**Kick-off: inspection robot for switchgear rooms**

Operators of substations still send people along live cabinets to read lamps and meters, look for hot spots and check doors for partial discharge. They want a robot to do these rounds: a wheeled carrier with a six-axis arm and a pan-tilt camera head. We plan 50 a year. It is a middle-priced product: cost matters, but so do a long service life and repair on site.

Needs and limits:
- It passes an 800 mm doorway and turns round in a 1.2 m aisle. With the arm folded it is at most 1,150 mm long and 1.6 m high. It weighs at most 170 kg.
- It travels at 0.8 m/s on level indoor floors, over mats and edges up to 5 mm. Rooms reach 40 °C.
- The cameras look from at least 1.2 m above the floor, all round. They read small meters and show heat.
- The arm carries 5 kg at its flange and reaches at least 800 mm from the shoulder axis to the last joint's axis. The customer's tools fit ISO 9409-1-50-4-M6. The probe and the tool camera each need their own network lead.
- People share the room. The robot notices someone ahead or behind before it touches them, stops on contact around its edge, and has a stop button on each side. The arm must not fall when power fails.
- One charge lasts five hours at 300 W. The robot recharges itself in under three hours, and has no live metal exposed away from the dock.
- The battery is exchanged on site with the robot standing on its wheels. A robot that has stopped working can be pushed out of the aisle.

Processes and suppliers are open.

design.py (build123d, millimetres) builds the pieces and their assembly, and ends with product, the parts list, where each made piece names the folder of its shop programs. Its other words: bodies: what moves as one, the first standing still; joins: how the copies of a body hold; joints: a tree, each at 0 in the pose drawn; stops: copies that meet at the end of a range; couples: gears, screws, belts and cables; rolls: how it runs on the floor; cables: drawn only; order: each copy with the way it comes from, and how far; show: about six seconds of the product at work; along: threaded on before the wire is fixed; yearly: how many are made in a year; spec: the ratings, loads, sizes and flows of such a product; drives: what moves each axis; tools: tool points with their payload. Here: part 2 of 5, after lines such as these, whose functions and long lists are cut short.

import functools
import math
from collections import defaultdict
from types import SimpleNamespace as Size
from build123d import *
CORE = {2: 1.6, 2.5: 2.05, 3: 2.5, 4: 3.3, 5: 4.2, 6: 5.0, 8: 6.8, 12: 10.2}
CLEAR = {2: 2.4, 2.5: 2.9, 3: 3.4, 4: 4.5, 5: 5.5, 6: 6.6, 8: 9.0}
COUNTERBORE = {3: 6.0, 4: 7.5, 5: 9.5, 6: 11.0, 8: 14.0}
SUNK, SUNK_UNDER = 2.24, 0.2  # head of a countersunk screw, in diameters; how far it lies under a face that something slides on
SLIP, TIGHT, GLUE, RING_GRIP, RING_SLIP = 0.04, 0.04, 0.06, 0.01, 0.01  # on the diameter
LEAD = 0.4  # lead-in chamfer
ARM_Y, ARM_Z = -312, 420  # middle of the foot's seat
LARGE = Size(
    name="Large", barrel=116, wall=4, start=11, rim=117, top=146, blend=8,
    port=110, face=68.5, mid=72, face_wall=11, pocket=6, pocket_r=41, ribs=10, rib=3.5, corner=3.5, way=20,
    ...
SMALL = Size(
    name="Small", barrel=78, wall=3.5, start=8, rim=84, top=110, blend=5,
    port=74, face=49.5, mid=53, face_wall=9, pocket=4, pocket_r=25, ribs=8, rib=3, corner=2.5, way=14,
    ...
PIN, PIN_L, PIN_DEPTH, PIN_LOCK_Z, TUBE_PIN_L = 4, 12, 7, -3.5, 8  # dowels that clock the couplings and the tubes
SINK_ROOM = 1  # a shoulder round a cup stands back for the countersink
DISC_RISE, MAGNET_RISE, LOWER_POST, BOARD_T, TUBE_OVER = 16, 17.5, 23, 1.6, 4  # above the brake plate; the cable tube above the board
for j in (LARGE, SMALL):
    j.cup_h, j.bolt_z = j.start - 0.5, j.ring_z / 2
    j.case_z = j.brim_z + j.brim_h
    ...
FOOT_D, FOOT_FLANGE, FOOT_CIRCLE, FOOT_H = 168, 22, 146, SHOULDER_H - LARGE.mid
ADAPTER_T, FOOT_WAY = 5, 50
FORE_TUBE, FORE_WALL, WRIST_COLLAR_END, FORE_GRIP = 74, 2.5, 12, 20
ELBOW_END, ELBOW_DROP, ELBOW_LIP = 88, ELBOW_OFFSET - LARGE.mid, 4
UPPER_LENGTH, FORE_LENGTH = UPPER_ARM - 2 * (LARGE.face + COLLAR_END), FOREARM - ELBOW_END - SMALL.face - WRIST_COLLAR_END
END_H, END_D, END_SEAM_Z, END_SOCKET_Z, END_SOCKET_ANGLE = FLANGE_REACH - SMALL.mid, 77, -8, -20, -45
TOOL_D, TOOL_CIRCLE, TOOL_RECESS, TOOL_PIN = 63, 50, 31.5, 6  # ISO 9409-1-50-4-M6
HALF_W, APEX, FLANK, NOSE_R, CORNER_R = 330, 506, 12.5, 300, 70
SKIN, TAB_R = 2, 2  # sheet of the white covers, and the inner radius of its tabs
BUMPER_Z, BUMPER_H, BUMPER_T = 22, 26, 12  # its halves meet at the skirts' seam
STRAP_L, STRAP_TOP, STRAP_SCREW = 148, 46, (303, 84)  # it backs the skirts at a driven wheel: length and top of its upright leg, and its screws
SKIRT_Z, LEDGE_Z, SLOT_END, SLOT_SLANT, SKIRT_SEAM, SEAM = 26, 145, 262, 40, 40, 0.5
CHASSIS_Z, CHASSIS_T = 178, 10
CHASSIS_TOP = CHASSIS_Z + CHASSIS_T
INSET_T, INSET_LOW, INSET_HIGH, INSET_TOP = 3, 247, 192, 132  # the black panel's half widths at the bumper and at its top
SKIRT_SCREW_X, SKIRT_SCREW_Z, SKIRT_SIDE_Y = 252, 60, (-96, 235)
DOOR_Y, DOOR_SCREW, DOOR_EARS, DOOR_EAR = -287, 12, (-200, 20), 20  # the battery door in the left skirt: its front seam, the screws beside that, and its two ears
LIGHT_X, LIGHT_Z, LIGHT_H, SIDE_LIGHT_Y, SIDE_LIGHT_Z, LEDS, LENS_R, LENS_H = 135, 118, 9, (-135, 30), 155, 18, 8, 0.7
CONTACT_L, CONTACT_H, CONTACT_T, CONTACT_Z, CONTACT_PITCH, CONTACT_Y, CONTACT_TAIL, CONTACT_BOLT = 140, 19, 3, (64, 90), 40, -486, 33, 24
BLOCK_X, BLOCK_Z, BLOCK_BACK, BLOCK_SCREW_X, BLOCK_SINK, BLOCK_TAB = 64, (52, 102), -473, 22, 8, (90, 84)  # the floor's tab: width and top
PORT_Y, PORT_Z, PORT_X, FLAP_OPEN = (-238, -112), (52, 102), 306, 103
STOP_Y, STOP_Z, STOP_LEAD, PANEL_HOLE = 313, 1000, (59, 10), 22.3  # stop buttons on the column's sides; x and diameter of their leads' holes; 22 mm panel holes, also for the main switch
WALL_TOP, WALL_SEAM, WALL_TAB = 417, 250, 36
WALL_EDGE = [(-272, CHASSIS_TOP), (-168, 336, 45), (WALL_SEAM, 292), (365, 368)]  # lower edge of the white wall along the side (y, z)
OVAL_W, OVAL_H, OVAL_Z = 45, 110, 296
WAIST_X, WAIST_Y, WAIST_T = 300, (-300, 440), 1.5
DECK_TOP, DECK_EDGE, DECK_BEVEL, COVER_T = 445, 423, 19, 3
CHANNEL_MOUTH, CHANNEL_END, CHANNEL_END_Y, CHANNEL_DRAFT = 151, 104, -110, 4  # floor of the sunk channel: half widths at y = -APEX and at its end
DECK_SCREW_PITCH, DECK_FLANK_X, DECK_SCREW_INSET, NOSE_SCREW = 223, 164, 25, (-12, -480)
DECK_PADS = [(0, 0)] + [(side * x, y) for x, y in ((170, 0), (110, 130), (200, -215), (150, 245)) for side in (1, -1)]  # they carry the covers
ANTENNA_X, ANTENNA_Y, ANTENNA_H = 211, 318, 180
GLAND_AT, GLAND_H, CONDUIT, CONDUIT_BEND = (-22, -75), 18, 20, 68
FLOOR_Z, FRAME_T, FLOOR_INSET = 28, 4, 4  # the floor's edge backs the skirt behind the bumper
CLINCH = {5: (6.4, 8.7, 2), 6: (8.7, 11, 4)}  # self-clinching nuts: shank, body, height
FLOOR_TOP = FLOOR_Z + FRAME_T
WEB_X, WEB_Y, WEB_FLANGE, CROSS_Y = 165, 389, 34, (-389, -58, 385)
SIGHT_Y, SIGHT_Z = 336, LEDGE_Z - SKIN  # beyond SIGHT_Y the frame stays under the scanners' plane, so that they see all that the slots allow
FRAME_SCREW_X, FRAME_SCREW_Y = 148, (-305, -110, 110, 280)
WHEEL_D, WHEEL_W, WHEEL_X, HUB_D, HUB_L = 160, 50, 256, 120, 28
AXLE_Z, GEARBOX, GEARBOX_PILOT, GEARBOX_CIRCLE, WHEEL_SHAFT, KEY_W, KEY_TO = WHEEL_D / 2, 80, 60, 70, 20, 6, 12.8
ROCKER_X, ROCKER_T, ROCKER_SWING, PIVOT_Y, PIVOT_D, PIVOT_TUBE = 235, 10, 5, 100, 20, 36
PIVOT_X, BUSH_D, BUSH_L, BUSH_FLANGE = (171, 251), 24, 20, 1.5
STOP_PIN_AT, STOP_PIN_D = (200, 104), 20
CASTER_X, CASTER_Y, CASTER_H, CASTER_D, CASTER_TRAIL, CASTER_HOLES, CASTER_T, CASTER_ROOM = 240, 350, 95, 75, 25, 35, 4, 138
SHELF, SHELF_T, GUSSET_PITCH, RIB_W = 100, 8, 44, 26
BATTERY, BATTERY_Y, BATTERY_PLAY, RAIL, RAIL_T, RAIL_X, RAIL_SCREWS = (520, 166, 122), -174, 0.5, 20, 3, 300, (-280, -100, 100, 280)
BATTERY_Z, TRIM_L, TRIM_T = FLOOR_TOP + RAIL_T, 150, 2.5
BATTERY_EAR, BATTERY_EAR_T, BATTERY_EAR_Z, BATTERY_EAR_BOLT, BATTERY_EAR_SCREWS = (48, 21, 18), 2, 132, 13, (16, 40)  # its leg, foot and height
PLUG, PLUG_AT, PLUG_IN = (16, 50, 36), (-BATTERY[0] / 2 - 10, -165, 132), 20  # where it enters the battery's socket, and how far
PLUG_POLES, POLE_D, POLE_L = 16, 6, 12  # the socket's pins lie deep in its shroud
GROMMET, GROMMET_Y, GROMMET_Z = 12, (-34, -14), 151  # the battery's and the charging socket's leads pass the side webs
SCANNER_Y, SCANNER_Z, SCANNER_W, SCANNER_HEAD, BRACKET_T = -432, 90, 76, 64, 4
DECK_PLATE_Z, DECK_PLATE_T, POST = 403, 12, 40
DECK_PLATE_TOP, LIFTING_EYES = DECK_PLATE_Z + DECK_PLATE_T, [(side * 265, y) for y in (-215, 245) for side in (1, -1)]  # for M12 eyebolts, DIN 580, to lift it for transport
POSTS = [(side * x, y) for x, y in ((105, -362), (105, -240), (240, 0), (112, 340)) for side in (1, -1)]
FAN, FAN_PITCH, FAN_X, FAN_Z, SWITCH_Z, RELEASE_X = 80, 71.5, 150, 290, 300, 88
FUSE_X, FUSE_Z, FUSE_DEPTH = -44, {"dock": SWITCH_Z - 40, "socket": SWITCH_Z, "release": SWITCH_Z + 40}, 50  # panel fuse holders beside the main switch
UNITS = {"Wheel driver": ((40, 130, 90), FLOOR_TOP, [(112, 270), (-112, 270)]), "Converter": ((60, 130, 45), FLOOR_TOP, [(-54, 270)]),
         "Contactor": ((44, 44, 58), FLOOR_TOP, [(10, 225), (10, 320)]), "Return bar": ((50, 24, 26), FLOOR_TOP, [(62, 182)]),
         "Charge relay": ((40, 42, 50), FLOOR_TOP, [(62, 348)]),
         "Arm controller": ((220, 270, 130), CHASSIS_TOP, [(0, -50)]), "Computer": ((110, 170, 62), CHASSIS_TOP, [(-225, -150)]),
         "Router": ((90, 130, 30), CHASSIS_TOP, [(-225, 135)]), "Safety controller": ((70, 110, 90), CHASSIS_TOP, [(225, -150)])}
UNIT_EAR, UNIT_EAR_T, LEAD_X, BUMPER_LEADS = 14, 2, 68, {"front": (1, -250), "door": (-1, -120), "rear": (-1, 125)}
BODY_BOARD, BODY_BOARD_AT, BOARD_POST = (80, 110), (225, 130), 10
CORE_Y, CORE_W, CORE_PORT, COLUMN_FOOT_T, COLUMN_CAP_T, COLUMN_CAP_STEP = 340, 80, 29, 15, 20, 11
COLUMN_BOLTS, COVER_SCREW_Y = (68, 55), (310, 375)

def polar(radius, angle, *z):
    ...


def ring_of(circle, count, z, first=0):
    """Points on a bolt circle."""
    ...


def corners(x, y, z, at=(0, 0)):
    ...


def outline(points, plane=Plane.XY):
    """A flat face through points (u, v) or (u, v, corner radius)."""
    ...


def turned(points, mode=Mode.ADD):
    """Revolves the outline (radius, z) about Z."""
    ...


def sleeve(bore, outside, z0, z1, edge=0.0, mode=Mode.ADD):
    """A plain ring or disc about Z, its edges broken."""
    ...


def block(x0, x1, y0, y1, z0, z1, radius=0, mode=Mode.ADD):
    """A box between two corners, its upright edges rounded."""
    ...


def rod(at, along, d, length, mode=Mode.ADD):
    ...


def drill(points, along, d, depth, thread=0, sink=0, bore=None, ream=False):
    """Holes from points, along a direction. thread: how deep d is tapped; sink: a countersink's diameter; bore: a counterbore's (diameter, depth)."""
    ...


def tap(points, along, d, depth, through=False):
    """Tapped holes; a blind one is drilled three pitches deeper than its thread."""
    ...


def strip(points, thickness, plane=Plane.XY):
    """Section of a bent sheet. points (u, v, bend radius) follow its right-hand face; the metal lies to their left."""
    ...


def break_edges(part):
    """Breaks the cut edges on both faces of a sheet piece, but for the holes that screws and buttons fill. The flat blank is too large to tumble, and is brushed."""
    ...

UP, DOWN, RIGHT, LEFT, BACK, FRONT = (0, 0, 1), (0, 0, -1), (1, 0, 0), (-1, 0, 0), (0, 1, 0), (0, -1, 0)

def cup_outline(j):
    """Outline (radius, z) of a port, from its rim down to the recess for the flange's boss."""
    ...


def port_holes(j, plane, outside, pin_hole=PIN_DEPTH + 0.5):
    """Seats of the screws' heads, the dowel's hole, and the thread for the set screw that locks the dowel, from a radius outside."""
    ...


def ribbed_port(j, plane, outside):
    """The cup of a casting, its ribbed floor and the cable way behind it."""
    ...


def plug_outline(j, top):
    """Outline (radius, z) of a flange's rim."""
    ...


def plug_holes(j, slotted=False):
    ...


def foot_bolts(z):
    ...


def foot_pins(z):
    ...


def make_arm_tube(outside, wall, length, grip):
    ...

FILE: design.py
def elbow_loft(wall=0.0, thicker=0.0):
    """The swept bend from the port face (z = 0, body below) to the forearm tube along +x."""
    r, t, halves = LARGE.barrel / 2 - 1, FORE_TUBE / 2, {1: [], -1: []}
    for angle in range(0, 91, 10):
        cos, sin = math.cos(math.radians(angle)), math.sin(math.radians(angle))
        back = Vector(ELBOW_END - (ELBOW_END + r) * cos, 0, -ELBOW_LIP - (ELBOW_DROP + t - ELBOW_LIP) * sin)
        throat = Vector(r + (ELBOW_END - r) * (1 - cos), 0, -ELBOW_LIP - (ELBOW_DROP - t - ELBOW_LIP) * sin)
        middle, across = (throat + back) / 2, (throat - back).normalized()
        radius = (throat - back).length / 2 - wall - thicker * sin**4
        for side, arcs in halves.items():
            arcs.append(Edge.make_three_point_arc(middle + across * radius, middle + Vector(0, side * radius, 0), middle - across * radius))
    skins = [Shell.make_loft([Wire([arc]) for arc in arcs]).face() for arcs in halves.values()]
    return Solid(Shell(skins + [Face(Wire([halves[1][k], halves[-1][k]])) for k in (0, -1)])).fix()


def elbow_skin(stock=0):
    with BuildPart() as skin:
        add(elbow_loft())
        sleeve(0, LARGE.barrel - 2, -ELBOW_LIP, -SINK_ROOM)
        sleeve(0, LARGE.port, -SINK_ROOM, LARGE.cup_h + stock)
        rod((ELBOW_END, 0, -ELBOW_DROP), RIGHT, FORE_TUBE if stock else FORE_TUBE - 2 * FORE_WALL - 0.2, FORE_GRIP + stock)
    return skin.part


def elbow_room(past=1):
    with BuildPart() as room:
        add(elbow_loft(4.5, 2.5))
        split(bisect_by=Plane.XY.offset(-LARGE.face_wall), keep=Keep.BOTTOM)
        rod((ELBOW_END, 0, -ELBOW_DROP), RIGHT, FORE_TUBE - 14, FORE_GRIP + past)
    return room.part


def elbow_port():
    """Its dowel and set screw lie over the throat."""
    return Plane((0, 0, 0), x_dir=LEFT, z_dir=UP)


def make_elbow():
    with BuildPart() as elbow:
        add(elbow_skin())
        add(elbow_room(), mode=Mode.SUBTRACT)
        ribbed_port(LARGE, elbow_port(), LARGE.barrel / 2)
        drill([(ELBOW_END + FORE_GRIP / 2, 0, FORE_WALL + 0.1 - FORE_TUBE / 2 - ELBOW_DROP)], UP, PIN, 4.6, ream=True)
    return elbow.part


def make_fore_tube():
    return make_arm_tube(FORE_TUBE, FORE_WALL, FORE_LENGTH, FORE_GRIP)


def make_wrist_collar():
    j, grip, end = SMALL, FORE_TUBE / 2 - FORE_WALL - 0.1, WRIST_COLLAR_END + FORE_GRIP
    with BuildPart() as collar:
        turned([(9, 0), *plug_outline(j, j.start), (j.port / 2, j.start), (j.port / 2, WRIST_COLLAR_END), (grip, WRIST_COLLAR_END),
                (grip, end - 1), (grip - 1, end), (grip - 3, end), (grip - 3, j.start + 2), (9, j.start + 2)])
        plug_holes(j)
        drill([(-grip, 0, WRIST_COLLAR_END + FORE_GRIP / 2)], RIGHT, PIN, 3.2, ream=True)
    return collar.part


def make_end_piece():
    """Its port face lies at z = 0; the tool flange is ISO 9409-1-50-4-M6."""
    j, r, face = SMALL, END_D / 2, -END_H
    seam = [(r, END_SEAM_Z), (r - SEAM, END_SEAM_Z), (r - SEAM, END_SEAM_Z - 2 * SEAM), (r, END_SEAM_Z - 2 * SEAM)]
    with BuildPart() as end:
        turned([*cup_outline(j)[::-1], (j.port / 2, j.cup_h), (j.port / 2, -SINK_ROOM), (r, -SINK_ROOM), *seam, (r, face + 9), (r - 3, face + 6), (TOOL_D / 2, face + 6), (TOOL_D / 2, face + LEAD), (TOOL_D / 2 - LEAD, face),
                (TOOL_RECESS / 2 + LEAD, face), (TOOL_RECESS / 2, face + LEAD), (TOOL_RECESS / 2, face + 6), (j.boss / 2, face + 6)])
        port_holes(j, Plane.XY, r)
        tap(ring_of(TOOL_CIRCLE, 4, face, 45), UP, 6, 10)
        drill([(TOOL_CIRCLE / 2, 0, face)], UP, TOOL_PIN, END_H, ream=True)
        drill([polar(r, END_SOCKET_ANGLE, END_SOCKET_Z)], polar(-1, END_SOCKET_ANGLE, 0), 8, r - j.boss / 2 + 1.5, thread=10)
    return end.part


# ================================================================ the body's outline
def plan(inset=0.0):
    """Corners (x, y, radius) of the outline, anticlockwise from the nose."""
    x, apex = HALF_W - inset, APEX - inset / math.cos(math.radians(FLANK))
    y, nose, corner = apex - x * math.tan(math.radians(FLANK)), NOSE_R - inset, CORNER_R - inset
    return [(0, -apex, nose), (x, -y, corner), (x, y, corner), (0, apex, nose), (-x, y, corner), (-x, -y, corner)]


def end_path(end, stop, inset=0.0):
    """The outline round the front (end -1) or the rear (1), as far as y = stop on both sides."""
    p = plan(inset)
    return [(p[5][0], stop), p[5], p[0], p[1], (p[1][0], stop)] if end < 0 else [(p[2][0], stop), *p[2:5], (p[4][0], stop)]


def nose_path(reach, inset):
    """The front's vee, out to x = +-reach."""
    return [tuple(flank(-reach, -1, inset).origin)[:2], plan(inset)[0], tuple(flank(reach, -1, inset).origin)[:2]]


def flank(x, end, inset=0.0, z=0.0):
    """An upright plane on a flank at x, looking outward, with its y upward."""
    out = Vector(math.copysign(math.sin(math.radians(FLANK)), x), end * math.cos(math.radians(FLANK)))
    return Plane(Vector(x, end * (APEX - abs(x) * math.tan(math.radians(FLANK))), z) - out * inset, x_dir=Vector(UP).cross(out), z_dir=out)


def side_plane(side, y, inset=0.0, z=0.0):
    return Plane((side * (HALF_W - inset), y, z), x_dir=(0, side, 0), z_dir=(side, 0, 0))


def bent_tab(plane, width, points, thickness):
    """A tab across an upright plane; points (outward, up, radius) as for strip."""
    section = Plane(plane.origin, x_dir=plane.z_dir, z_dir=plane.z_dir.cross(Vector(UP)))
    extrude(strip(points, thickness, section), width / 2, both=True)


def notch(plane, width, out, up):
    """Takes away a box across an upright plane, between two distances outward and two heights."""
    add(plane.location * Solid.make_box(width, up[1] - up[0], out[1] - out[0], Plane((-width / 2, up[0], out[0]))), mode=Mode.SUBTRACT)


def through_sides(points):
    """Cuts the figure (y, z) right across the body."""
    extrude(outline(points, Plane.YZ), HALF_W + 10, both=True, mode=Mode.SUBTRACT)


# ================================================================ chassis
def skirt_seats(end, inset=0.0):
    """Where a skirt is screwed to the floor plate: two places on the flanks, two on the sides."""
    sides = ((1, SKIRT_SIDE_Y[end > 0]), (-1, SKIRT_SIDE_Y[1] if end > 0 else DOOR_Y - DOOR_SCREW))
    return [flank(s * SKIRT_SCREW_X, end, inset, SKIRT_SCREW_Z) for s in (1, -1)] + [side_plane(s, y, inset, SKIRT_SCREW_Z) for s, y in sides]


def door_screws(inset=0.0):
    """One in the floor plate's tab, two in the chassis plate's edge."""
    return [(inset - HALF_W, DOOR_Y + DOOR_SCREW, SKIRT_SCREW_Z)] + [(inset - HALF_W, y, CHASSIS_Z + CHASSIS_T / 2) for y in DOOR_EARS]


def unit_screws(size, z=0.0, at=(0, 0)):
    w, length, _ = size
    return [(at[0] + x, at[1] + s * (length + UNIT_EAR) / 2, z) for s in (1, -1) for x in ((-w / 2 + 12, w / 2 - 12) if w > 80 else (0,))]


def unit_seats(z):
    return [p for size, level, places in UNITS.values() if level == z for at in places for p in unit_screws(size, z, at)]


def rail_screws(z):
    """About the battery's middle."""
    return [(x, (BATTERY[1] - RAIL) / 2 + RAIL_T / 2, z) for x in RAIL_SCREWS]


def battery_bolts(x):
    return [(x, BATTERY_Y + s * (BATTERY[1] / 2 + BATTERY_EAR_BOLT), BATTERY_EAR_Z) for s in (1, -1)]


def battery_ear_screws(side, out=0):
    return [(-WEB_X - FRAME_T - x, BATTERY_Y + side * (BATTERY[1] / 2 + out), BATTERY_EAR_Z) for x in BATTERY_EAR_SCREWS]


def strap_screws(z):
    return [(s * STRAP_SCREW[0], way * STRAP_SCREW[1], z) for s in (1, -1) for way in (1, -1)]


def block_screws(y):
    return [(s * BLOCK_SCREW_X, y, sum(BLOCK_Z) / 2) for s in (1, -1)]


def port_seats(x):
    """Charging socket and magnet catch behind the flap."""
    return [(x, y, sum(PORT_Z) / 2) for y in (sum(PORT_Y) / 2, PORT_Y[1] - 14)]


def make_floor_plate():
    t, port_width = FRAME_T, PORT_Y[1] - PORT_Y[0]
    seats = [seat.offset(-SKIN - INSET_T * (k < 2)) for end in (1, -1) for k, seat in enumerate(skirt_seats(end))]
    tabs = [(seat, 24, SKIRT_SCREW_Z + 9) for seat in seats[:-1]] + [(side_plane(-1, DOOR_Y, SKIN), 2 * DOOR_SCREW + 20, SKIRT_SCREW_Z + 9)]
    tabs += [(Plane((0, BLOCK_BACK, 0), x_dir=RIGHT, z_dir=FRONT), *BLOCK_TAB), (side_plane(1, sum(PORT_Y) / 2, HALF_W - PORT_X), port_width - 8, PORT_Z[1] + 8)]
    with BuildPart() as floor:
        extrude(outline(plan(FLOOR_INSET), Plane.XY.offset(FLOOR_Z)), t)
        for side in (1, -1):
            block(side * (ROCKER_X - 8), side * (HALF_W + 20), -76, 76, 0, 50, 10, Mode.SUBTRACT)
            block(side * (WEB_X - 7), side * HALF_W, -25, 25, 0, 50, 10, Mode.SUBTRACT)
            block(side * 195, side * 285, 110, 250, 0, 50, 15, Mode.SUBTRACT)
            block(side * 215, side * 280, BATTERY_Y - 55, BATTERY_Y + 55, 0, 50, 15, Mode.SUBTRACT)
        for y0, y1 in ((-30, 150), (BATTERY_Y - 55, BATTERY_Y + 55)):
            block(-110, 110, y0, y1, 0, 50, 15, Mode.SUBTRACT)
        with BuildSketch():  # the rear casters swing with their rockers
            with Locations((CASTER_X, -CASTER_Y), (-CASTER_X, -CASTER_Y)):
                Circle(CASTER_ROOM / 2)
            with Locations((CASTER_X, CASTER_Y), (-CASTER_X, CASTER_Y)):
                SlotOverall(CASTER_ROOM + 12, CASTER_ROOM, rotation=90)
        extrude(amount=50, mode=Mode.SUBTRACT)
        for seat, width, top in tabs:
            level = Plane((seat.origin.X, seat.origin.Y, 0), x_dir=seat.x_dir, z_dir=seat.z_dir)
            notch(level, width + 2 * t, (-3.5 * t, 40), (0, 50))
            bent_tab(level, width, [(-4 * t, FLOOR_Z), (0, FLOOR_Z, 2 * t), (0, top)], t)
        break_edges(floor.part)
        for seat in seats:
            tap([seat.origin], -seat.z_dir, 4, t, through=True)
        tap(door_screws(SKIN)[:1], RIGHT, 4, t, through=True)
        tap(block_screws(BLOCK_BACK), BACK, 3, t, through=True)
        socket, catch = port_seats(PORT_X)
        drill([socket], LEFT, 20, t)
        tap([catch], LEFT, 4, t, through=True)
        tap(unit_seats(FLOOR_TOP), DOWN, 4, t, through=True)
        tap([(x, BATTERY_Y + s * y, z) for s in (1, -1) for x, y, z in rail_screws(FLOOR_TOP)], DOWN, 3, t, through=True)
        tap(strap_screws(FLOOR_TOP), DOWN, 4, t, through=True)
    return floor.part


def make_skirt_strap():
    """It lies under the floor plate, bridges its gap at a driven wheel, and backs both skirts at their seam."""
    x, z, t = HALF_W - SKIN - SEAM, FLOOR_Z - FRAME_T, FRAME_T
    with BuildPart() as strap:
        bent_tab(side_plane(1, 0, HALF_W - x), STRAP_L, [(-4 * t, z), (0, z, 2 * t), (0, STRAP_TOP)], t)
        block(x - 4 * t, x - 2 * t, -95, 95, z, FLOOR_Z)
        for s in (1, -1):
            block(STRAP_SCREW[0] - 7, x - 2 * t, s * 77, s * 95, z, FLOOR_Z)
        drill([p for p in strap_screws(z) if p[0] > 0], UP, CLEAR[4], t, sink=4 * SUNK)
    return strap.part


def stop_hole():
    """The rocker's pin meets this hole's edge at each end of its swing."""
    return STOP_PIN_D + 4 * math.dist(STOP_PIN_AT, (PIVOT_Y, AXLE_Z)) * math.sin(math.radians(ROCKER_SWING / 2))


def make_side_web(side):
    x, t = WEB_X + FRAME_T, FRAME_T
    bay, lintel = BATTERY[1] / 2 + RAIL_T + 2 * BATTERY_PLAY, BATTERY_Z + BATTERY[2] + BATTERY_PLAY + TRIM_T
    with BuildPart() as web:
        bent_tab(side_plane(side, 0, HALF_W - x), 2 * WEB_Y, [(0, FLOOR_TOP), (0, CHASSIS_Z, 2 * t), (-WEB_FLANGE, CHASSIS_Z)], t)
        through_sides([(-47, 0), (47, 0), (47, AXLE_Z + 52, 10), (-47, AXLE_Z + 52, 10)])
        through_sides([(BATTERY_Y - bay, 0), (BATTERY_Y + bay, 0), (BATTERY_Y + bay, lintel, 8), (BATTERY_Y - bay, lintel, 8)])
        through_sides([(260, 60, 15), (360, 60, 15), (360, 120, 15), (260, 120, 15)])
        for y in GROMMET_Y:
            rod((-HALF_W, y, GROMMET_Z), RIGHT, GROMMET, 2 * HALF_W, Mode.SUBTRACT)
        for end in (1, -1):
            through_sides([(end * SIGHT_Y, SIGHT_Z, 4), (end * APEX, SIGHT_Z), (end * APEX, CHASSIS_TOP), (end * SIGHT_Y, CHASSIS_TOP)])
        rod((-HALF_W, PIVOT_Y, AXLE_Z), RIGHT, PIVOT_D + 0.2, 2 * HALF_W, Mode.SUBTRACT)
        rod((-HALF_W, *STOP_PIN_AT), RIGHT, stop_hole(), 2 * HALF_W, Mode.SUBTRACT)
        drill([(side * FRAME_SCREW_X, y, CHASSIS_Z) for y in FRAME_SCREW_Y], DOWN, CLINCH[6][0], t)
        if side < 0:
            drill(battery_bolts(-x), RIGHT, CLINCH[5][0], t)
    return web.part


def scanner_bolts(y):
    return [(s * 24, y, SCANNER_Z - 26) for s in (1, -1)]


def make_cross_web():
    with BuildPart() as web:
        block(-WEB_X, WEB_X, 0, FRAME_T, FLOOR_TOP, SIGHT_Z)
        for s in (1, -1):
            extrude(outline([(s * 55, 55, 12), (s * 135, 55, 12), (s * 135, 120, 12), (s * 55, 120, 12)], Plane.XZ), 10, both=True, mode=Mode.SUBTRACT)
        for at in scanner_bolts(-1):
            rod(at, BACK, CLEAR[4], 10, Mode.SUBTRACT)
    return web.part


def make_cross_shaft():
    end = PIVOT_X[1] + BUSH_FLANGE + 0.3
    with BuildPart() as shaft:
        rod((-end, 0, 0), RIGHT, PIVOT_D, 2 * end)
        for s in (1, -1):
            tap([(s * end, 0, 0)], (-s, 0, 0), 8, 18)
    return shaft.part


def make_caster_shelf():
    with BuildPart() as shelf:
        block(-SHELF / 2, SHELF / 2, -SHELF / 2, SHELF / 2, 0, SHELF_T, 8)
        tap(corners(CASTER_HOLES, CASTER_HOLES, SHELF_T), DOWN, 8, SHELF_T, through=True)
    return shelf.part


def make_gusset():
    x, z = WEB_X + FRAME_T, CASTER_H + SHELF_T
    with BuildPart() as gusset:
        extrude(outline([(x, z), (CASTER_X + 42, z), (CASTER_X + 42, z + 12, 4), (x + 30, z + 36, 10), (x, z + 36)], Plane.XZ), ROCKER_T / 2, both=True)
    return gusset.part


def make_web_rib():
    """It backs a front caster's rear gusset, from the floor to the side web's flange; the cross web backs the front one."""
    top, inner = CHASSIS_Z - FRAME_T, WEB_X - RIB_W
    with BuildPart() as rib:
        extrude(outline([(inner, FLOOR_TOP), (WEB_X, FLOOR_TOP), (WEB_X, top - 6), (WEB_X - 6, top), (inner, top)], Plane.XZ), ROCKER_T / 2, both=True)
    return rib.part


def gearbox_bolts(x):
    return [(x, y, AXLE_Z + z) for y, z, _ in ring_of(GEARBOX_CIRCLE, 4, 0, 45)]


def make_rocker_arm():
    """Lies across x = 0."""
    shelf, top = CASTER_H + SHELF_T, AXLE_Z + 44
    with BuildPart() as arm:
        extrude(outline([(-42, AXLE_Z - 40, 20), (45, AXLE_Z - 40, 20), (PIVOT_Y + 25, AXLE_Z - 30, 25), (CASTER_Y - 72, shelf, 10), (CASTER_Y + 42, shelf),
                         (CASTER_Y + 42, shelf + 12, 4), (CASTER_Y - 60, top, 50), (-42, top, 20)], Plane.YZ), ROCKER_T / 2, both=True)
        for y, z, d in ((0, AXLE_Z, GEARBOX_PILOT + 0.2), (PIVOT_Y, AXLE_Z, PIVOT_TUBE + 0.2), (*STOP_PIN_AT, STOP_PIN_D + 0.2)):
            rod((-ROCKER_T, y, z), RIGHT, d, 2 * ROCKER_T, Mode.SUBTRACT)
        drill(gearbox_bolts(ROCKER_T / 2), LEFT, CLEAR[6], ROCKER_T)
    return arm.part


def make_pivot_tube():
    a, b, length = BUSH_D / 2, PIVOT_TUBE / 2, PIVOT_X[1] - PIVOT_X[0]
    with BuildPart() as tube:
        turned([(a + LEAD, 0), (b - LEAD, 0), (b, LEAD), (b, length - LEAD), (b - LEAD, length), (a + LEAD, length), (a, length - LEAD), (a, LEAD)])
    return tube.part


def make_stop_pin():
    with BuildPart() as pin:
        sleeve(0, STOP_PIN_D, 0, ROCKER_X + ROCKER_T - WEB_X + 3)
    return pin.part


def make_bush():
    with BuildPart() as bush:
        sleeve(PIVOT_D + 0.1, BUSH_D + TIGHT, 0, BUSH_L, 0.4)
        sleeve(PIVOT_D + 0.1, BUSH_D + 6, -BUSH_FLANGE, 0)
        sleeve(PIVOT_D + 0.1, BUSH_D + TIGHT, 0, 1)
    return bush.part


def make_washer(bore, outside, thickness):
    with BuildPart() as washer:
        sleeve(bore, outside, 0, thickness)
    return washer.part


def make_gearmotor():
    """Planetary gearbox, servo, brake and encoder; its mounting face lies at z = 0."""
    with BuildPart() as motor:
        sleeve(0, GEARBOX, -72, 0, 1)
        sleeve(0, GEARBOX_PILOT, 0, 3)
        block(-30, 30, -30, 30, -200, -72, 8)
        sleeve(0, 52, -222, -200, 3)
        for z in (-120, -196):
            block(-42, -30, -10, 10, z, z + 24, 2)
        sleeve(0, 25.1, -40, 3, mode=Mode.SUBTRACT)
        drill(ring_of(GEARBOX_CIRCLE, 4, 0, 45), DOWN, 6, 12)
    return motor.part


def make_wheel_shaft():
    shoulder = WHEEL_X - ROCKER_X
    with BuildPart() as shaft:
        sleeve(0, 25, -40, shoulder)
        sleeve(0, WHEEL_SHAFT - 0.02, shoulder - 1, shoulder + HUB_L - 1, 0.5)
        block(0, KEY_TO - 0.3, -KEY_W / 2 + 0.01, KEY_W / 2 - 0.01, shoulder + 1, shoulder + HUB_L - 3)
        drill([(0, 0, shoulder + HUB_L - 1)], DOWN, 6, 16)
    return shaft.part


def make_wheel_hub():
    a, r = WHEEL_SHAFT / 2, (HUB_D - 2 * GLUE) / 2
    with BuildPart() as hub:
        turned([(a + LEAD, 0), (r - 0.5, 0), (r, 1.5), (r, WHEEL_W - 0.5), (r - 0.5, WHEEL_W), (r - 7, WHEEL_W), (r - 9, HUB_L), (a, HUB_L), (a, LEAD)])
        block(0, KEY_TO, -KEY_W / 2, KEY_W / 2, 0, HUB_L, mode=Mode.SUBTRACT)
        drill(ring_of(70, 6, HUB_L, 30), DOWN, 24, HUB_L)
    return hub.part


def make_tyre():
    with BuildPart() as tyre:
        turned([(HUB_D / 2, 0), (WHEEL_D / 2, 0, 6), (WHEEL_D / 2, WHEEL_W, 6), (HUB_D / 2, WHEEL_W)])
    return tyre.part

def make_caster_plate():
    """The plate and the fork of a caster stand on the floor, about its swivel axis."""
    with BuildPart() as plate:
        block(-45, 45, -45, 45, CASTER_H - CASTER_T, CASTER_H, 8)
        sleeve(0, 60, CASTER_H - 8, CASTER_H - CASTER_T)
        sleeve(0, 16, CASTER_H - 13, CASTER_H - 8)
        sleeve(0, 24, CASTER_H - 15, CASTER_H - 13)
        drill(corners(CASTER_HOLES, CASTER_HOLES, CASTER_H), DOWN, CLEAR[8], CASTER_T)
    return plate.part


def make_caster_fork():
    r, top = CASTER_D / 2, CASTER_H - 8
    with BuildPart() as fork:
        sleeve(0, 64, top - 10, top, 1)
        extrude(outline([(-22, top - 9), (-2, r - 12, 8), (CASTER_TRAIL + 14, r - 12, 10), (30, top - 9)], Plane.YZ), 4, both=True)
        sleeve(0, 16.1, top - 5, top, mode=Mode.SUBTRACT)
        sleeve(0, 24.4, top - 7.2, top - 4.95, mode=Mode.SUBTRACT)
        rod((-5, CASTER_TRAIL, r), RIGHT, 10.1, 10, Mode.SUBTRACT)
    return fork.part


def make_caster_wheels():
    with BuildPart() as wheels:
        for s in (1, -1):
            turned([(0, s * 4.1), (CASTER_D / 2, s * 4.1, 3), (CASTER_D / 2, s * 23, 3), (26, s * 23), (24, s * 19), (9, s * 19), (9, s * 22), (0, s * 22)])
        sleeve(0, 10, -5, 5)
    return wheels.part


def rail_section():
    """An angle under the battery's rear edge (y, z), about the battery's middle."""
    y, z = BATTERY[1] / 2 + BATTERY_PLAY + RAIL_T, FLOOR_TOP
    return outline([(y - RAIL, z), (y, z), (y, z + RAIL), (y - RAIL_T, z + RAIL), (y - RAIL_T, BATTERY_Z), (y - RAIL, BATTERY_Z)])


def make_battery_rail():
    with BuildPart() as rail:
        extrude(Plane.YZ * rail_section(), RAIL_X, both=True)
        drill(rail_screws(BATTERY_Z), DOWN, CLEAR[3], RAIL_T, sink=3 * SUNK + 2 * SUNK_UNDER)
    return rail.part


def make_battery():
    """Its left end has the handle, the cover of the fuse at its plus pole, and a keyed, touch-proof socket."""
    (w, length, h), (x, y, z), (thick, _, tall), end = BATTERY, PLUG_AT, PLUG, -BATTERY[0] / 2
    with BuildPart() as battery:
        block(end, w / 2, BATTERY_Y - length / 2, BATTERY_Y + length / 2, BATTERY_Z, BATTERY_Z + h, 8)
        chamfer(battery.edges().filter_by(Axis.Z, reverse=True), 3)
        block(end - 36, end + 10, BATTERY_Y - 60, BATTERY_Y + 60, BATTERY_Z + 40, BATTERY_Z + 52, 10)
        block(end - 28, end, BATTERY_Y - 52, BATTERY_Y + 52, BATTERY_Z, BATTERY_Z + 60, 3, Mode.SUBTRACT)
        block(end - 14, end, y - 78, y - 48, z - 32, z + 20)
        block(x - thick / 2 - 2, end, y - 40, y, z - tall / 2 - 2, z + tall / 2 + 2)
        block(x - thick / 2 - 0.1, x + thick / 2 + 0.1, y - PLUG_IN, y, z - tall / 2 - 0.1, z + tall / 2 + 0.1, mode=Mode.SUBTRACT)
        block(x - thick / 2 - 2.8, x - thick / 2 - 2, y - 6, y, z - 5, z + 5)
        for side in (1, -1):
            rod((x, y - PLUG_IN, z + side * PLUG_POLES / 2), BACK, POLE_D, POLE_L)
            drill(battery_ear_screws(side), (0, -side, 0), 5, 10)
    return battery.part


def make_battery_plug():
    """It points along -y, the socket's mouth at y = 0; its latch hooks behind the socket's nose."""
    (thick, length, tall), x = PLUG, -PLUG[0] / 2 - 2.9
    with BuildPart() as plug:
        block(-thick / 2, thick / 2, -PLUG_IN, length - PLUG_IN, -tall / 2, tall / 2, 1)
        extrude(outline([(0, 18), (x - 1.5, 18), (x - 1.5, -9), (x, -9), (x + 0.7, -6.8), (x + 0.7, -6.05), (x, -6.05), (x, 15), (0, 15)]), 5, both=True)
        drill([(0, -PLUG_IN, side * PLUG_POLES / 2) for side in (1, -1)], BACK, POLE_D, length)
    return plug.part


def make_battery_ear():
    """Its leg lies on the battery's side at y = 0, its foot on the side web at x = 0."""
    (leg, foot, height), t = BATTERY_EAR, BATTERY_EAR_T
    with BuildPart() as ear:
        extrude(strip([(-leg, 0), (0, 0, 2 * t), (0, foot)], t), height / 2, both=True)
        for x in BATTERY_EAR_SCREWS:
            rod((-x, 0, 0), BACK, CLEAR[5], t, Mode.SUBTRACT)
        rod((0, BATTERY_EAR_BOLT, 0), LEFT, CLEAR[5], t, Mode.SUBTRACT)
    return ear.part


def make_edge_trim():
    """It grips a web's edge over the battery, which it keeps from jumping."""
    with BuildPart() as trim:
        block(-FRAME_T / 2 - 2, FRAME_T / 2 + 2, -TRIM_L / 2, TRIM_L / 2, -TRIM_T, 8)
        fillet(trim.edges().filter_by(Axis.Y).group_by(Axis.Z)[0], 2)
        block((TIGHT - FRAME_T) / 2, (FRAME_T - TIGHT) / 2, -TRIM_L, TRIM_L, 0, 8, mode=Mode.SUBTRACT)
    return trim.part


def make_grommet():
    """Its tapered lip is pushed through the hole."""
    a, b, t = 3.2, GROMMET / 2, FRAME_T / 2
    with BuildPart() as grommet:
        turned([(a, -t - 4), (b - 0.8, -t - 4), (b + 0.8, -t - 1.5), (b + 0.8, -t), (b, -t), (b, t), (b + 2.5, t), (b + 2.5, t + 2.5, 1.5), (a, t + 2.5, 1)])
    return grommet.part


def scanner_feet(z):
    return corners(26, 14, z, (0, SCANNER_Y - 12))


def make_scanner_bracket():
    back = CROSS_Y[0]
    with BuildPart() as bracket:
        bent_tab(Plane((0, back, 0), x_dir=LEFT, z_dir=BACK), SCANNER_W, [(0, SCANNER_Z - 38), (0, SCANNER_Z, 2 * BRACKET_T), (SCANNER_Y - 36 - back, SCANNER_Z)], BRACKET_T)
        for at in scanner_feet(SCANNER_Z - 5):
            rod(at, UP, CLEAR[4], 10, Mode.SUBTRACT)
        tap(scanner_bolts(back), FRONT, 4, BRACKET_T, through=True)
    return bracket.part


def make_scanner():
    with BuildPart() as scanner:
        block(-SCANNER_W / 2, SCANNER_W / 2, -SCANNER_W / 2, SCANNER_W / 2, SCANNER_Z, LEDGE_Z - 4, 10)
        turned([(0, LEDGE_Z - 4), (SCANNER_HEAD / 2, LEDGE_Z - 4), (SCANNER_HEAD / 2, LEDGE_Z + 4), (SCANNER_HEAD / 2 - 6, LEDGE_Z + 4), (SCANNER_HEAD / 2 - 1, CHASSIS_Z - 7),
                (SCANNER_HEAD / 2 - 1, CHASSIS_Z - 3), (0, CHASSIS_Z - 3)])
        rod((SCANNER_W / 2, 10, SCANNER_Z + 18), RIGHT, 14, 14)
        drill([(x, y - SCANNER_Y, z) for x, y, z in scanner_feet(SCANNER_Z)], UP, 4, 9)
    return scanner.part


def contact_screws(y):
    return [(k * CONTACT_PITCH, y, z) for z in CONTACT_Z for k in (0, -1, 1)]


def make_contact_block():
    depth = BLOCK_BACK - CONTACT_Y
    with BuildPart() as holder:
        extrude(outline([(s * BLOCK_X, BLOCK_Z[k], 2) for s, k in ((-1, 0), (1, 0), (1, 1), (-1, 1))], Plane.XZ.offset(-BLOCK_BACK)), depth)
        drill(block_screws(CONTACT_Y), BACK, CLEAR[3], depth, bore=(COUNTERBORE[3], BLOCK_SINK))
        tap(contact_screws(CONTACT_Y), BACK, 3, 10)
    return holder.part


def make_contact_strip():
    """Its face looks along -y, its back lies at y = 0; its tail runs back on +x."""
    x = CONTACT_L / 2
    with BuildPart() as contact:
        extrude(strip([(-x, -CONTACT_T), (x, -CONTACT_T, 2 * CONTACT_T), (x, CONTACT_TAIL)], CONTACT_T), CONTACT_H / 2, both=True)
        drill([(k * CONTACT_PITCH, -CONTACT_T, 0) for k in (-1, 0, 1)], BACK, CLEAR[3], CONTACT_T, sink=3 * SUNK + 2 * SUNK_UNDER)
        rod((x, CONTACT_BOLT, 0), LEFT, CLEAR[5], CONTACT_T, Mode.SUBTRACT)
    return contact.part


def make_ring_lug():
    """Its barrel points along x."""
    with BuildPart() as lug:
        sleeve(0, 10, 0, 1)
        block(0, 10, -2.5, 2.5, 0, 1)
        rod((9, 0, 2.7), RIGHT, 5.6, 9)
        sleeve(0, 5.3, 0, 1, mode=Mode.SUBTRACT)
    return lug.part


def make_nut(d, flats, height):
    with BuildPart() as nut:
        with BuildSketch():
            RegularPolygon(flats / 2, 6, major_radius=False)
            Circle(d / 2, mode=Mode.SUBTRACT)
        extrude(amount=height)
    return nut.part


def make_unit(name):
    """A boxed electrical unit with an ear at each end, cooling ribs, and a row of terminals on top."""
    w, length, h = size = UNITS[name][0]
    with BuildPart() as unit:
        block(-w / 2, w / 2, -length / 2 - UNIT_EAR, length / 2 + UNIT_EAR, 0, UNIT_EAR_T, 3)
        block(-w / 2, w / 2, -length / 2, length / 2, 0, h - 6, 3)
        block(-w / 2 + 4, w / 2 - 4, length / 2 - 16, length / 2 - 4, h - 6, h)
        if length > 100:
            with BuildSketch(Plane.XY.offset(h - 6)):
                with Locations((0, -12)), GridLocations(12, 1, int(w // 12), 1):
                    Rectangle(3, length - 36)
            extrude(amount=5)
        drill(unit_screws(size, UNIT_EAR_T), DOWN, CLEAR[4], UNIT_EAR_T)
    return unit.part


# ================================================================ skirt
def inset_window(end):
    """The arch in which the black panel shows."""
    low = BUMPER_Z + BUMPER_H
    block(-90, 90, end * 400, end * (APEX + 10), low, INSET_TOP, mode=Mode.SUBTRACT)
    for side in (1, -1):
        plane, run = flank(side * 80, end), -side * end / math.cos(math.radians(FLANK))
        extrude(outline([(0, low), (run * (INSET_LOW - 80), low), (run * (INSET_HIGH - 80), INSET_TOP, 40), (0, INSET_TOP)], plane), 8, both=True, mode=Mode.SUBTRACT)


def hinge_screws(x, y):
    return [(x, y, sum(PORT_Z) / 2 + s * 12) for s in (1, -1)]


def light_lead(side):
    return Vector(side * HALF_W, SIDE_LIGHT_Y[0] + 6, SIDE_LIGHT_Z + LIGHT_H / 2)


def bumper_lead(name):
    side, y = BUMPER_LEADS[name]
    return Vector(side * HALF_W, y, BUMPER_Z + BUMPER_H - 7)


def make_skirt(end):
    with BuildPart() as skirt:
        extrude(strip(end_path(end, SKIRT_SEAM + end * SEAM), SKIN, Plane.XY.offset(SKIRT_Z)), CHASSIS_Z - 1 - SKIRT_Z)
        through_sides([(end * SLOT_END, LEDGE_Z), (end * (SLOT_END - SLOT_SLANT), CHASSIS_Z), (end * (APEX + 10), CHASSIS_Z), (end * (APEX + 10), LEDGE_Z)])
        inset_window(end)
        for seat in skirt_seats(end):
            rod(seat.offset(1).origin, -seat.z_dir, CLEAR[4], 4, Mode.SUBTRACT)
        if end < 0:
            extrude(outline([(PORT_Y[a], PORT_Z[b], 3) for a, b in ((0, 0), (1, 0), (1, 1), (0, 1))], Plane.YZ.offset(HALF_W)), 5, both=True, mode=Mode.SUBTRACT)
            for at in hinge_screws(HALF_W - 5, PORT_Y[0] - 9):
                rod(at, RIGHT, CLEAR[3], 10, Mode.SUBTRACT)
            rod(light_lead(1), LEFT, 5, SKIN, Mode.SUBTRACT)
            block(-HALF_W - 1, 0, DOOR_Y - SEAM, APEX, 0, CHASSIS_Z, mode=Mode.SUBTRACT)
        rod(bumper_lead("front" if end < 0 else "rear"), (end, 0, 0), 5, SKIN, Mode.SUBTRACT)
        break_edges(skirt.part)
    return skirt.part


def make_battery_door():
    """It carries the left light and a length of the bumper, whose leads have plugs behind it."""
    front, back, top = DOOR_Y + SEAM, SKIRT_SEAM - SEAM, CHASSIS_Z - 1
    ears = [p for y in DOOR_EARS for p in ((y - DOOR_EAR / 2, top), (y - DOOR_EAR / 2, CHASSIS_TOP + 1, 3), (y + DOOR_EAR / 2, CHASSIS_TOP + 1, 3), (y + DOOR_EAR / 2, top))]
    with BuildPart() as door:
        extrude(outline([(back, top), (back, SKIRT_Z), (front, SKIRT_Z), (front, LEDGE_Z), (-SLOT_END, LEDGE_Z), (SLOT_SLANT - SLOT_END, top), *ears], Plane.YZ.offset(-HALF_W)), SKIN, dir=RIGHT)
        for at, d in [(light_lead(-1), 5), (bumper_lead("door"), 5)] + [(at, CLEAR[4]) for at in door_screws()]:
            rod(at, RIGHT, d, SKIN, Mode.SUBTRACT)
        break_edges(door.part)
    return door.part


def make_ledge():
    """The floor of a scanner slot."""
    web, head = WEB_X + FRAME_T + 2, SCANNER_HEAD / 2 + 2
    with BuildPart() as ledge:
        extrude(outline(end_path(-1, -SLOT_END, SKIN), Plane.XY.offset(LEDGE_Z - SKIN)), SKIN, dir=UP)
        block(-web, web, -WEB_Y - 2, 0, 0, 200, 2, Mode.SUBTRACT)
        block(-head, head, SCANNER_Y - head, 0, 0, 200, head - 1, Mode.SUBTRACT)
    return ledge.part


def make_inset(front):
    """The black panel behind a skirt's arch; the front one lets the contact block through."""
    with BuildPart() as inset:
        extrude(strip(nose_path(SKIRT_SCREW_X + 12, SKIN), INSET_T, Plane.XY.offset(FLOOR_TOP + 6)), LEDGE_Z - SKIN - 2 - FLOOR_TOP - 6)
        for seat in skirt_seats(-1)[:2]:
            rod(seat.origin, -seat.z_dir, CLEAR[4], 8, Mode.SUBTRACT)
        lead = flank(-LEAD_X, -1, 0, LIGHT_Z + LIGHT_H / 2)
        rod(lead.origin, -lead.z_dir, 5, 8, Mode.SUBTRACT)
        if front:
            block(-BLOCK_X, BLOCK_X, -APEX, -400, 0, BLOCK_Z[1] + 1, mode=Mode.SUBTRACT)
            for side in (1, -1):
                notch(flank(side * BLOCK_X, -1), 15, (-10, 5), (0, BLOCK_Z[1] + 1))
    return inset.part


def make_nose_light():
    """Each LED stands under a lens in the sheath."""
    with BuildPart() as light:
        extrude(strip(path := nose_path(LIGHT_X, SKIN - 4), 4, Plane.XY.offset(LIGHT_Z)), LIGHT_H)
        with BuildLine(mode=Mode.PRIVATE) as front:
            FilletPolyline(*[(*p[:2], LIGHT_Z + LIGHT_H / 2) for p in path], radius=path[1][2])
        for k in range(LEDS):
            at, out = front.wire() @ ((k + 0.5) / LEDS), (front.wire() % ((k + 0.5) / LEDS)).cross(Vector(UP))
            add(Solid.make_sphere(LENS_R, Plane(at, z_dir=out * -math.copysign(1, out.Y)).offset(LENS_H - LENS_R), angle1=60))
    return light.part


def make_side_light():
    with BuildPart() as light:
        extrude(outline([(SIDE_LIGHT_Y[a], SIDE_LIGHT_Z + b * LIGHT_H, 2) for a, b in ((0, 0), (1, 0), (1, 1), (0, 1))], Plane.YZ), 1, both=True)
    return light.part


def make_bumper(end, door=False):
    """The front one ends at the battery door, which has a length of its own."""
    with BuildPart() as bumper:
        extrude(strip(end_path(end, SKIRT_SEAM + end * SEAM, -BUMPER_T), BUMPER_T, Plane.XY.offset(BUMPER_Z)), BUMPER_H)
        outer = outline(plan(-BUMPER_T)).wire()
        fillet([e for e in bumper.edges().filter_by(Axis.Z, reverse=True) if outer.distance_to(tuple(e @ 0.5)[:2]) < 0.01], 8)
        if end < 0:
            block(-2 * HALF_W, 0, DOOR_Y + (SEAM if door else -SEAM), APEX, 0, CHASSIS_Z, mode=Mode.INTERSECT if door else Mode.SUBTRACT)
    return bumper.part


def hinge_axis():
    return Vector(HALF_W + 3, PORT_Y[0] + 3, 0)


def make_flap():
    """Drawn shut."""
    with BuildPart() as flap:
        extrude(outline([(y, z, 3) for y, z in ((PORT_Y[0] + 6, PORT_Z[0] + 1), (PORT_Y[1] - 1, PORT_Z[0] + 1), (PORT_Y[1] - 1, PORT_Z[1] - 1), (PORT_Y[0] + 6, PORT_Z[1] - 1))],
                        Plane.YZ.offset(HALF_W - SKIN)), SKIN)
        for at in hinge_screws(HALF_W - 5, PORT_Y[0] + 17):
            rod(at, RIGHT, CLEAR[3], 10, Mode.SUBTRACT)
    return flap.part


def make_hinge_leaf(moving):
    """Half of a cranked friction hinge, drawn shut; both leaves lie inside."""
    axis, middle, x, way = hinge_axis(), sum(PORT_Z) / 2, HALF_W - SKIN, 1 if moving else -1
    with BuildPart() as leaf:
        block(x - 2.5, x, axis.Y + way * 0.4, axis.Y + way * 19, middle - 18, middle + 18)
        block(x - 2.5, axis.X - 3, axis.Y + way * 0.4, axis.Y + way * 2.4, middle - 18, middle + 18)
        for z0, z1 in ((middle - 7.9, middle + 7.9),) if moving else ((middle - 18, middle - 8), (middle + 8, middle + 18)):
            block(x, axis.X, axis.Y + way * 0.4, axis.Y + way * 2.4, z0, z1)
            rod((axis.X, axis.Y, z0), UP, 5, z1 - z0)
        rod((axis.X, axis.Y, middle - 18), UP, 2.55 if moving else 2.5, 36, Mode.SUBTRACT if moving else Mode.ADD)
        drill(hinge_screws(x, PORT_Y[0] + (17 if moving else -9)), LEFT, 3, 2.5)
    return leaf.part


def make_panel_part(d, front, depth):
    """A round panel part: its outline (radius, z) before the panel's face at z = 0, and a body of its hole's size behind it."""
    with BuildPart() as part:
        turned([(0, -depth), (d / 2, -depth), (d / 2, 0), *front])
    return part.part


def make_stop_button():
    return make_panel_part(22, [(15, 0), (15, 2), (10, 3), (10, 6), (15, 7), (15, 11, 2), (8, 13), (0, 13)], 42)


def make_main_switch():
    return make_panel_part(22, [(24, 0), (24, 4), (15, 5), (13, 22, 2), (0, 22)], 48)


def make_release_button():
    return make_panel_part(22, [(14, 0), (14, 3), (10, 4), (10, 7, 1), (0, 7)], 42)


def make_fuse_holder():
    return make_panel_part(22, [(14, 0), (14, 3), (11, 3), (10.5, 16, 1.5), (0, 16)], FUSE_DEPTH)


def make_charge_socket():
    return make_panel_part(20, [(13, 0), (13, 3), (10, 3), (10, 12), (8, 12), (8, 4), (0, 4)], 22)


def make_catch():
    return make_panel_part(4, [(6, 0), (6, HALF_W - SKIN - PORT_X), (0, HALF_W - SKIN - PORT_X)], 6)


# ================================================================ upper body
def waist_seats(z=0.0):
    back = [Plane((x, WAIST_Y[1], z), x_dir=LEFT, z_dir=BACK) for x in (-60, 60)]
    return [side_plane(s, y, HALF_W - WAIST_X, z) for s in (1, -1) for y in (-272, 20, 300)] + back


def body_board_posts(z):
    return corners(BODY_BOARD[0] / 2 - 5, BODY_BOARD[1] / 2 - 5, z, BODY_BOARD_AT)


def frame_screws(z):
    return [(s * FRAME_SCREW_X, y, z) for s in (1, -1) for y in FRAME_SCREW_Y]


def make_chassis_plate():
    """Its edge is the black line over the scanner slot."""
    with BuildPart() as plate:
        extrude(outline(plan(1), Plane.XY.offset(CHASSIS_Z)), CHASSIS_T)
        windows = [(-80, 80, -388, -220), (-125, 125, 125, 295), (-82, 82, 312, 388), (178, 216, -40, 40), (-216, -178, -40, 40)]
        windows += [(s * 182, s * x, y0, y1) for s in (1, -1) for x, y0, y1 in ((285, -400, -292), (265, 235, 380))]
        for window in windows:
            block(*window, CHASSIS_Z, CHASSIS_TOP, 18, Mode.SUBTRACT)
        for y in DOOR_EARS:
            block(-HALF_W, SKIN - HALF_W, y - DOOR_EAR / 2 - 1, y + DOOR_EAR / 2 + 1, CHASSIS_Z, CHASSIS_TOP, mode=Mode.SUBTRACT)
        break_edges(plate.part)
        tap(door_screws(SKIN)[1:], RIGHT, 4, 10)
        drill(frame_screws(CHASSIS_TOP), DOWN, CLEAR[6], CHASSIS_T)
        drill([(*at, CHASSIS_TOP) for at in POSTS], DOWN, CLEAR[8], CHASSIS_T)
        tap(unit_seats(CHASSIS_TOP) + [seat.offset(-16).origin for seat in waist_seats(CHASSIS_TOP)], DOWN, 4, CHASSIS_T, through=True)
        tap(body_board_posts(CHASSIS_TOP), DOWN, 3, CHASSIS_T, through=True)
    return plate.part


def post_section():
    """Slotted aluminium section, 40 x 40."""
    with BuildSketch() as section:
        RectangleRounded(POST, POST, 3)
        Circle(CORE[8] / 2, mode=Mode.SUBTRACT)
        for k in range(4):
            slot = [(4, 21), (4, 16), (10, 16, 1), (10, 13, 1), (4.5, 7.5, 1)]
            add(Rot(0, 0, 90 * k) * outline(slot + [(-p[0], *p[1:]) for p in slot[::-1]]), mode=Mode.SUBTRACT)
    return section.sketch


def make_post():
    length = DECK_PLATE_Z - CHASSIS_TOP
    with BuildPart() as post:
        extrude(post_section(), length)
        tap([(0, 0, 0)], UP, 8, 20)
        tap([(0, 0, length)], DOWN, 8, 20)
    return post.part


def deck_seats(z=0.0):
    """The walls' tabs under the deck's visible screws."""
    return [side_plane(s, k * DECK_SCREW_PITCH, 0, z) for s in (1, -1) for k in (-1, 0, 1)] + [flank(s * DECK_FLANK_X, end, 0, z) for end in (-1, 1) for s in (1, -1)]


def hidden_seats(z=0.0):
    return [side_plane(s, 325, 0, z) for s in (1, -1)]


def tab_screw(seat):
    return seat.offset(-DECK_SCREW_INSET).origin


def stop_ways(z):
    """The stop buttons' leads pass the column's foot and the deck plate."""
    return [(s * STOP_LEAD[0], STOP_Y, z) for s in (1, -1)]


def column_bolts(z):
    return corners(*COLUMN_BOLTS, z, (0, CORE_Y - 5))


def make_deck_plate():
    top, arm = DECK_PLATE_TOP, Vector(0, ARM_Y)
    with BuildPart() as plate:
        extrude(outline(plan(8), Plane.XY.offset(DECK_PLATE_Z)), DECK_PLATE_T)
        windows = [(-90, 90, -195, -30), (-90, 90, 30, 235)]
        windows += [(s * x0, s * 285, y0, y1) for s in (1, -1) for x0, y0, y1 in ((145, -395, -235), (130, -195, -35), (130, 35, 225), (150, 265, 395))]
        for window in windows:
            block(*window, DECK_PLATE_Z, top, 25, Mode.SUBTRACT)
        for y in (ARM_Y, CORE_Y):
            rod((0, y, DECK_PLATE_Z), UP, FOOT_WAY, DECK_PLATE_T, Mode.SUBTRACT)
        drill([(*at, top) for at in POSTS], DOWN, CLEAR[8], DECK_PLATE_T, sink=8 * SUNK)
        tap([arm + p for p in foot_bolts(top)] + column_bolts(top), DOWN, 8, DECK_PLATE_T, through=True)
        drill([arm + p for p in foot_pins(top)], DOWN, 6, DECK_PLATE_T, ream=True)
        drill(stop_ways(DECK_PLATE_Z), UP, STOP_LEAD[1], DECK_PLATE_T, sink=STOP_LEAD[1] + 2)
        tap([*map(tab_screw, deck_seats(top) + hidden_seats(top)), (*NOSE_SCREW, top)], DOWN, 4, DECK_PLATE_T, through=True)
        tap([(*at, top) for at in DECK_PADS], DOWN, 6, DECK_PLATE_T, through=True)
        tap([(*at, top) for at in LIFTING_EYES], DOWN, 12, DECK_PLATE_T, through=True)
    return plate.part


def make_wall(end):
    """The white wall of the upper body, hung by tabs on the deck plate."""
    low, far = CHASSIS_TOP + SEAM, APEX + 10
    with BuildPart() as wall:
        extrude(strip(end_path(end, WALL_SEAM + end * SEAM), SKIN, Plane.XY.offset(low)), WALL_TOP - low)
        through_sides([*WALL_EDGE, (far, WALL_EDGE[-1][1]), (far, CHASSIS_TOP)])
        for seat in deck_seats() + hidden_seats():
            if (seat.origin.Y - WALL_SEAM) * end > 0:
                notch(seat, WALL_TAB + 2 * SKIN, (-5, 5), (WALL_TOP - 5.5, WALL_TOP + 1))
                bent_tab(seat, WALL_TAB, [(0, WALL_TOP - 8), (0, WALL_TOP, TAB_R + SKIN), (-DECK_SCREW_INSET - 9, WALL_TOP)], SKIN)
                rod(tab_screw(seat) + (0, 0, WALL_TOP - 5), UP, CLEAR[4], 10, Mode.SUBTRACT)
        if end < 0:
            with BuildSketch(Plane.XZ.offset(APEX - 20)):
                with Locations((0, OVAL_Z)):
                    SlotOverall(OVAL_H, OVAL_W, rotation=90)
            extrude(amount=30, mode=Mode.SUBTRACT)
        break_edges(wall.part)
    return wall.part


def make_oval_plate():
    """It closes the oval opening from behind."""
    with BuildPart() as oval:
        extrude(strip(nose_path(75, SKIN), SKIN, Plane.XY.offset(OVAL_Z - OVAL_H / 2 - 12)), OVAL_H + 24)
    return oval.part


def fan_screws(x, y):
    return [(u, y, v) for u, v, _ in corners(FAN_PITCH / 2, FAN_PITCH / 2, 0, (x, FAN_Z))]


def make_waist():
    """The black, set-back wall under the white one."""
    (front, back), t = WAIST_Y, WAIST_T
    with BuildPart() as waist:
        extrude(strip([(WAIST_X, front), (WAIST_X, back, CORNER_R), (-WAIST_X, back, CORNER_R), (-WAIST_X, front)], t, Plane.XY.offset(CHASSIS_TOP)), DECK_PLATE_Z - 2 - CHASSIS_TOP)
        for seat in waist_seats(CHASSIS_TOP):
            notch(seat, 24 + 2 * t, (-5, 5), (-1, 4.5))
            bent_tab(seat, 24, [(-24, 0), (0, 0, 2 * t), (0, 8)], t)
            rod(seat.offset(-16).origin, UP, CLEAR[4], t, Mode.SUBTRACT)
        with BuildSketch(Plane.XZ.offset(-back)):  # fan grilles, main switch, brake release and fuses
            with Locations((FAN_X, FAN_Z), (-FAN_X, FAN_Z)):
                for k in range(-3, 4):
                    with Locations((0, 10 * k)):
                        SlotOverall(2 * math.sqrt((FAN / 2 - 2) ** 2 - (10 * k) ** 2), 6)
                with GridLocations(FAN_PITCH, FAN_PITCH, 2, 2):
                    Circle(CLEAR[4] / 2)
            with Locations((0, SWITCH_Z), (RELEASE_X, SWITCH_Z), *[(FUSE_X, z) for z in FUSE_Z.values()]):
                Circle(PANEL_HOLE / 2)
        extrude(amount=5, both=True, mode=Mode.SUBTRACT)
        break_edges(waist.part)
    return waist.part


def make_fan():
    with BuildPart() as fan:
        block(-FAN / 2, FAN / 2, -FAN / 2, FAN / 2, 0, 25, 4)
        sleeve(32, FAN - 4, 0, 25, mode=Mode.SUBTRACT)
        with BuildSketch(Plane.XY.offset(3)):
            with PolarLocations(FAN / 4 + 2, 7):
                Rectangle(FAN / 2 - 6, 4)
        extrude(amount=18)
        for d in (36, 50, 64):  # wire guard on the inner side
            sleeve(d, d + 3, 25, 26.5)
        block(-FAN / 2, FAN / 2, -1, 1, 25, 26.5)
        block(-1, 1, -FAN / 2, FAN / 2, 25, 26.5)
        drill(corners(FAN_PITCH / 2, FAN_PITCH / 2, 0), UP, 4, 25)
    return fan.part


def make_plain_board(size, holes):
    with BuildPart() as board:
        block(-size[0] / 2, size[0] / 2, -size[1] / 2, size[1] / 2, 0, BOARD_T, 3)
        drill(holes, DOWN, 3.2, BOARD_T)
    return board.part


def make_body_board():
    return make_plain_board(BODY_BOARD, corners(BODY_BOARD[0] / 2 - 5, BODY_BOARD[1] / 2 - 5, BOARD_T))


def deck_form(skirt=8):
    """The room under the deck, with its bevelled rim and sunk channel; the covers are formed over it."""
    slant, draft, low = math.atan2(DECK_BEVEL, DECK_TOP - DECK_EDGE), 2, WALL_TOP - skirt
    knee, floor = DECK_EDGE - COVER_T * math.tan(slant / 2), DECK_EDGE - COVER_T
    inset = lambda z: COVER_T + (z - WALL_TOP) * math.tan(math.radians(draft))
    mouth, end, y, corner = (size + COVER_T + CHANNEL_DRAFT for size in (CHANNEL_MOUTH, CHANNEL_END, CHANNEL_END_Y, 45))
    with BuildPart() as channel:
        looking_down = Plane((0, 0, DECK_TOP), x_dir=LEFT, z_dir=DOWN)
        extrude(outline([(-mouth, -APEX - 4), (mouth, -APEX - 4), (end, y, corner), (-end, y, corner)], looking_down), DECK_TOP - floor,
                taper=math.degrees(math.atan2(CHANNEL_DRAFT, DECK_TOP - floor)))
        fillet(channel.edges().group_by(Axis.Z)[0].sort_by(Axis.Y)[1:], 3 * COVER_T)
    with BuildPart() as room:
        extrude(outline(plan(inset(low)), Plane.XY.offset(low)), knee - low, taper=draft)
        extrude(outline(plan(inset(knee)), Plane.XY.offset(knee)), DECK_TOP - COVER_T - knee, taper=math.degrees(slant))
        add(channel.part, mode=Mode.SUBTRACT)
        fillet(room.edges(Select.NEW).sort_by(Axis.Y)[:3], 2)
    return room.part


def deck_openings():
    with BuildSketch() as openings:
        with Locations((0, ARM_Y)):
            Circle(FOOT_D / 2 + 0.7)
        add(outline(column_plan(-1)))
    return openings.sketch


def cover_screws(side):
    return [p for p in map(tab_screw, deck_seats(DECK_TOP)) if p.X * side > 0] + [Vector(*NOSE_SCREW, DECK_EDGE)] * (side < 0)


def make_deck_cover(side):
    with BuildPart() as cover:
        add(deck_form())
        offset(amount=COVER_T)
        add(deck_form(), mode=Mode.SUBTRACT)
        block(side * SEAM / 2, side * (HALF_W + 5), -APEX - 5, APEX + 5, WALL_TOP + SEAM, DECK_TOP + 5, mode=Mode.INTERSECT)
        extrude(deck_openings(), DECK_TOP + 5, mode=Mode.SUBTRACT)
        drill(cover_screws(side), DOWN, CLEAR[4], COVER_T)
        drill([(side * ANTENNA_X, ANTENNA_Y, DECK_TOP)], DOWN, 12.2, COVER_T)
        if side < 0:
            drill([(*GLAND_AT, DECK_TOP)], DOWN, 20.2, COVER_T)
    return cover.part


def make_deck_pad():
    top = DECK_TOP - COVER_T - DECK_PLATE_TOP
    return make_panel_part(6, [(3, top - 7), (12.5, top - 7), (12.5, top), (0, top)], 10)


def make_antenna():
    return make_panel_part(12, [(9.5, 0), (9.5, 8), (7, 9), (7, 14), (9, 18), (9, 0.6 * ANTENNA_H), (6, 0.8 * ANTENNA_H), (5.5, ANTENNA_H, 2), (0, ANTENNA_H)], 14)


def make_gland():
    with BuildPart() as gland:
        turned([(0, -12), (10, -12), (10, 0), (15, 0), (15, 3), (13.5, 4), (13.5, GLAND_H + 13.5, 8), (0, GLAND_H + 13.5)])
        rod((0, 0, GLAND_H), FRONT, 26, 36)
        rod((0, -14, GLAND_H), FRONT, CONDUIT + 1, 22, Mode.SUBTRACT)
        rod((0, 0, GLAND_H), FRONT, 15, 20, Mode.SUBTRACT)
        sleeve(0, 16, -12, GLAND_H + 8, mode=Mode.SUBTRACT)
    return gland.part
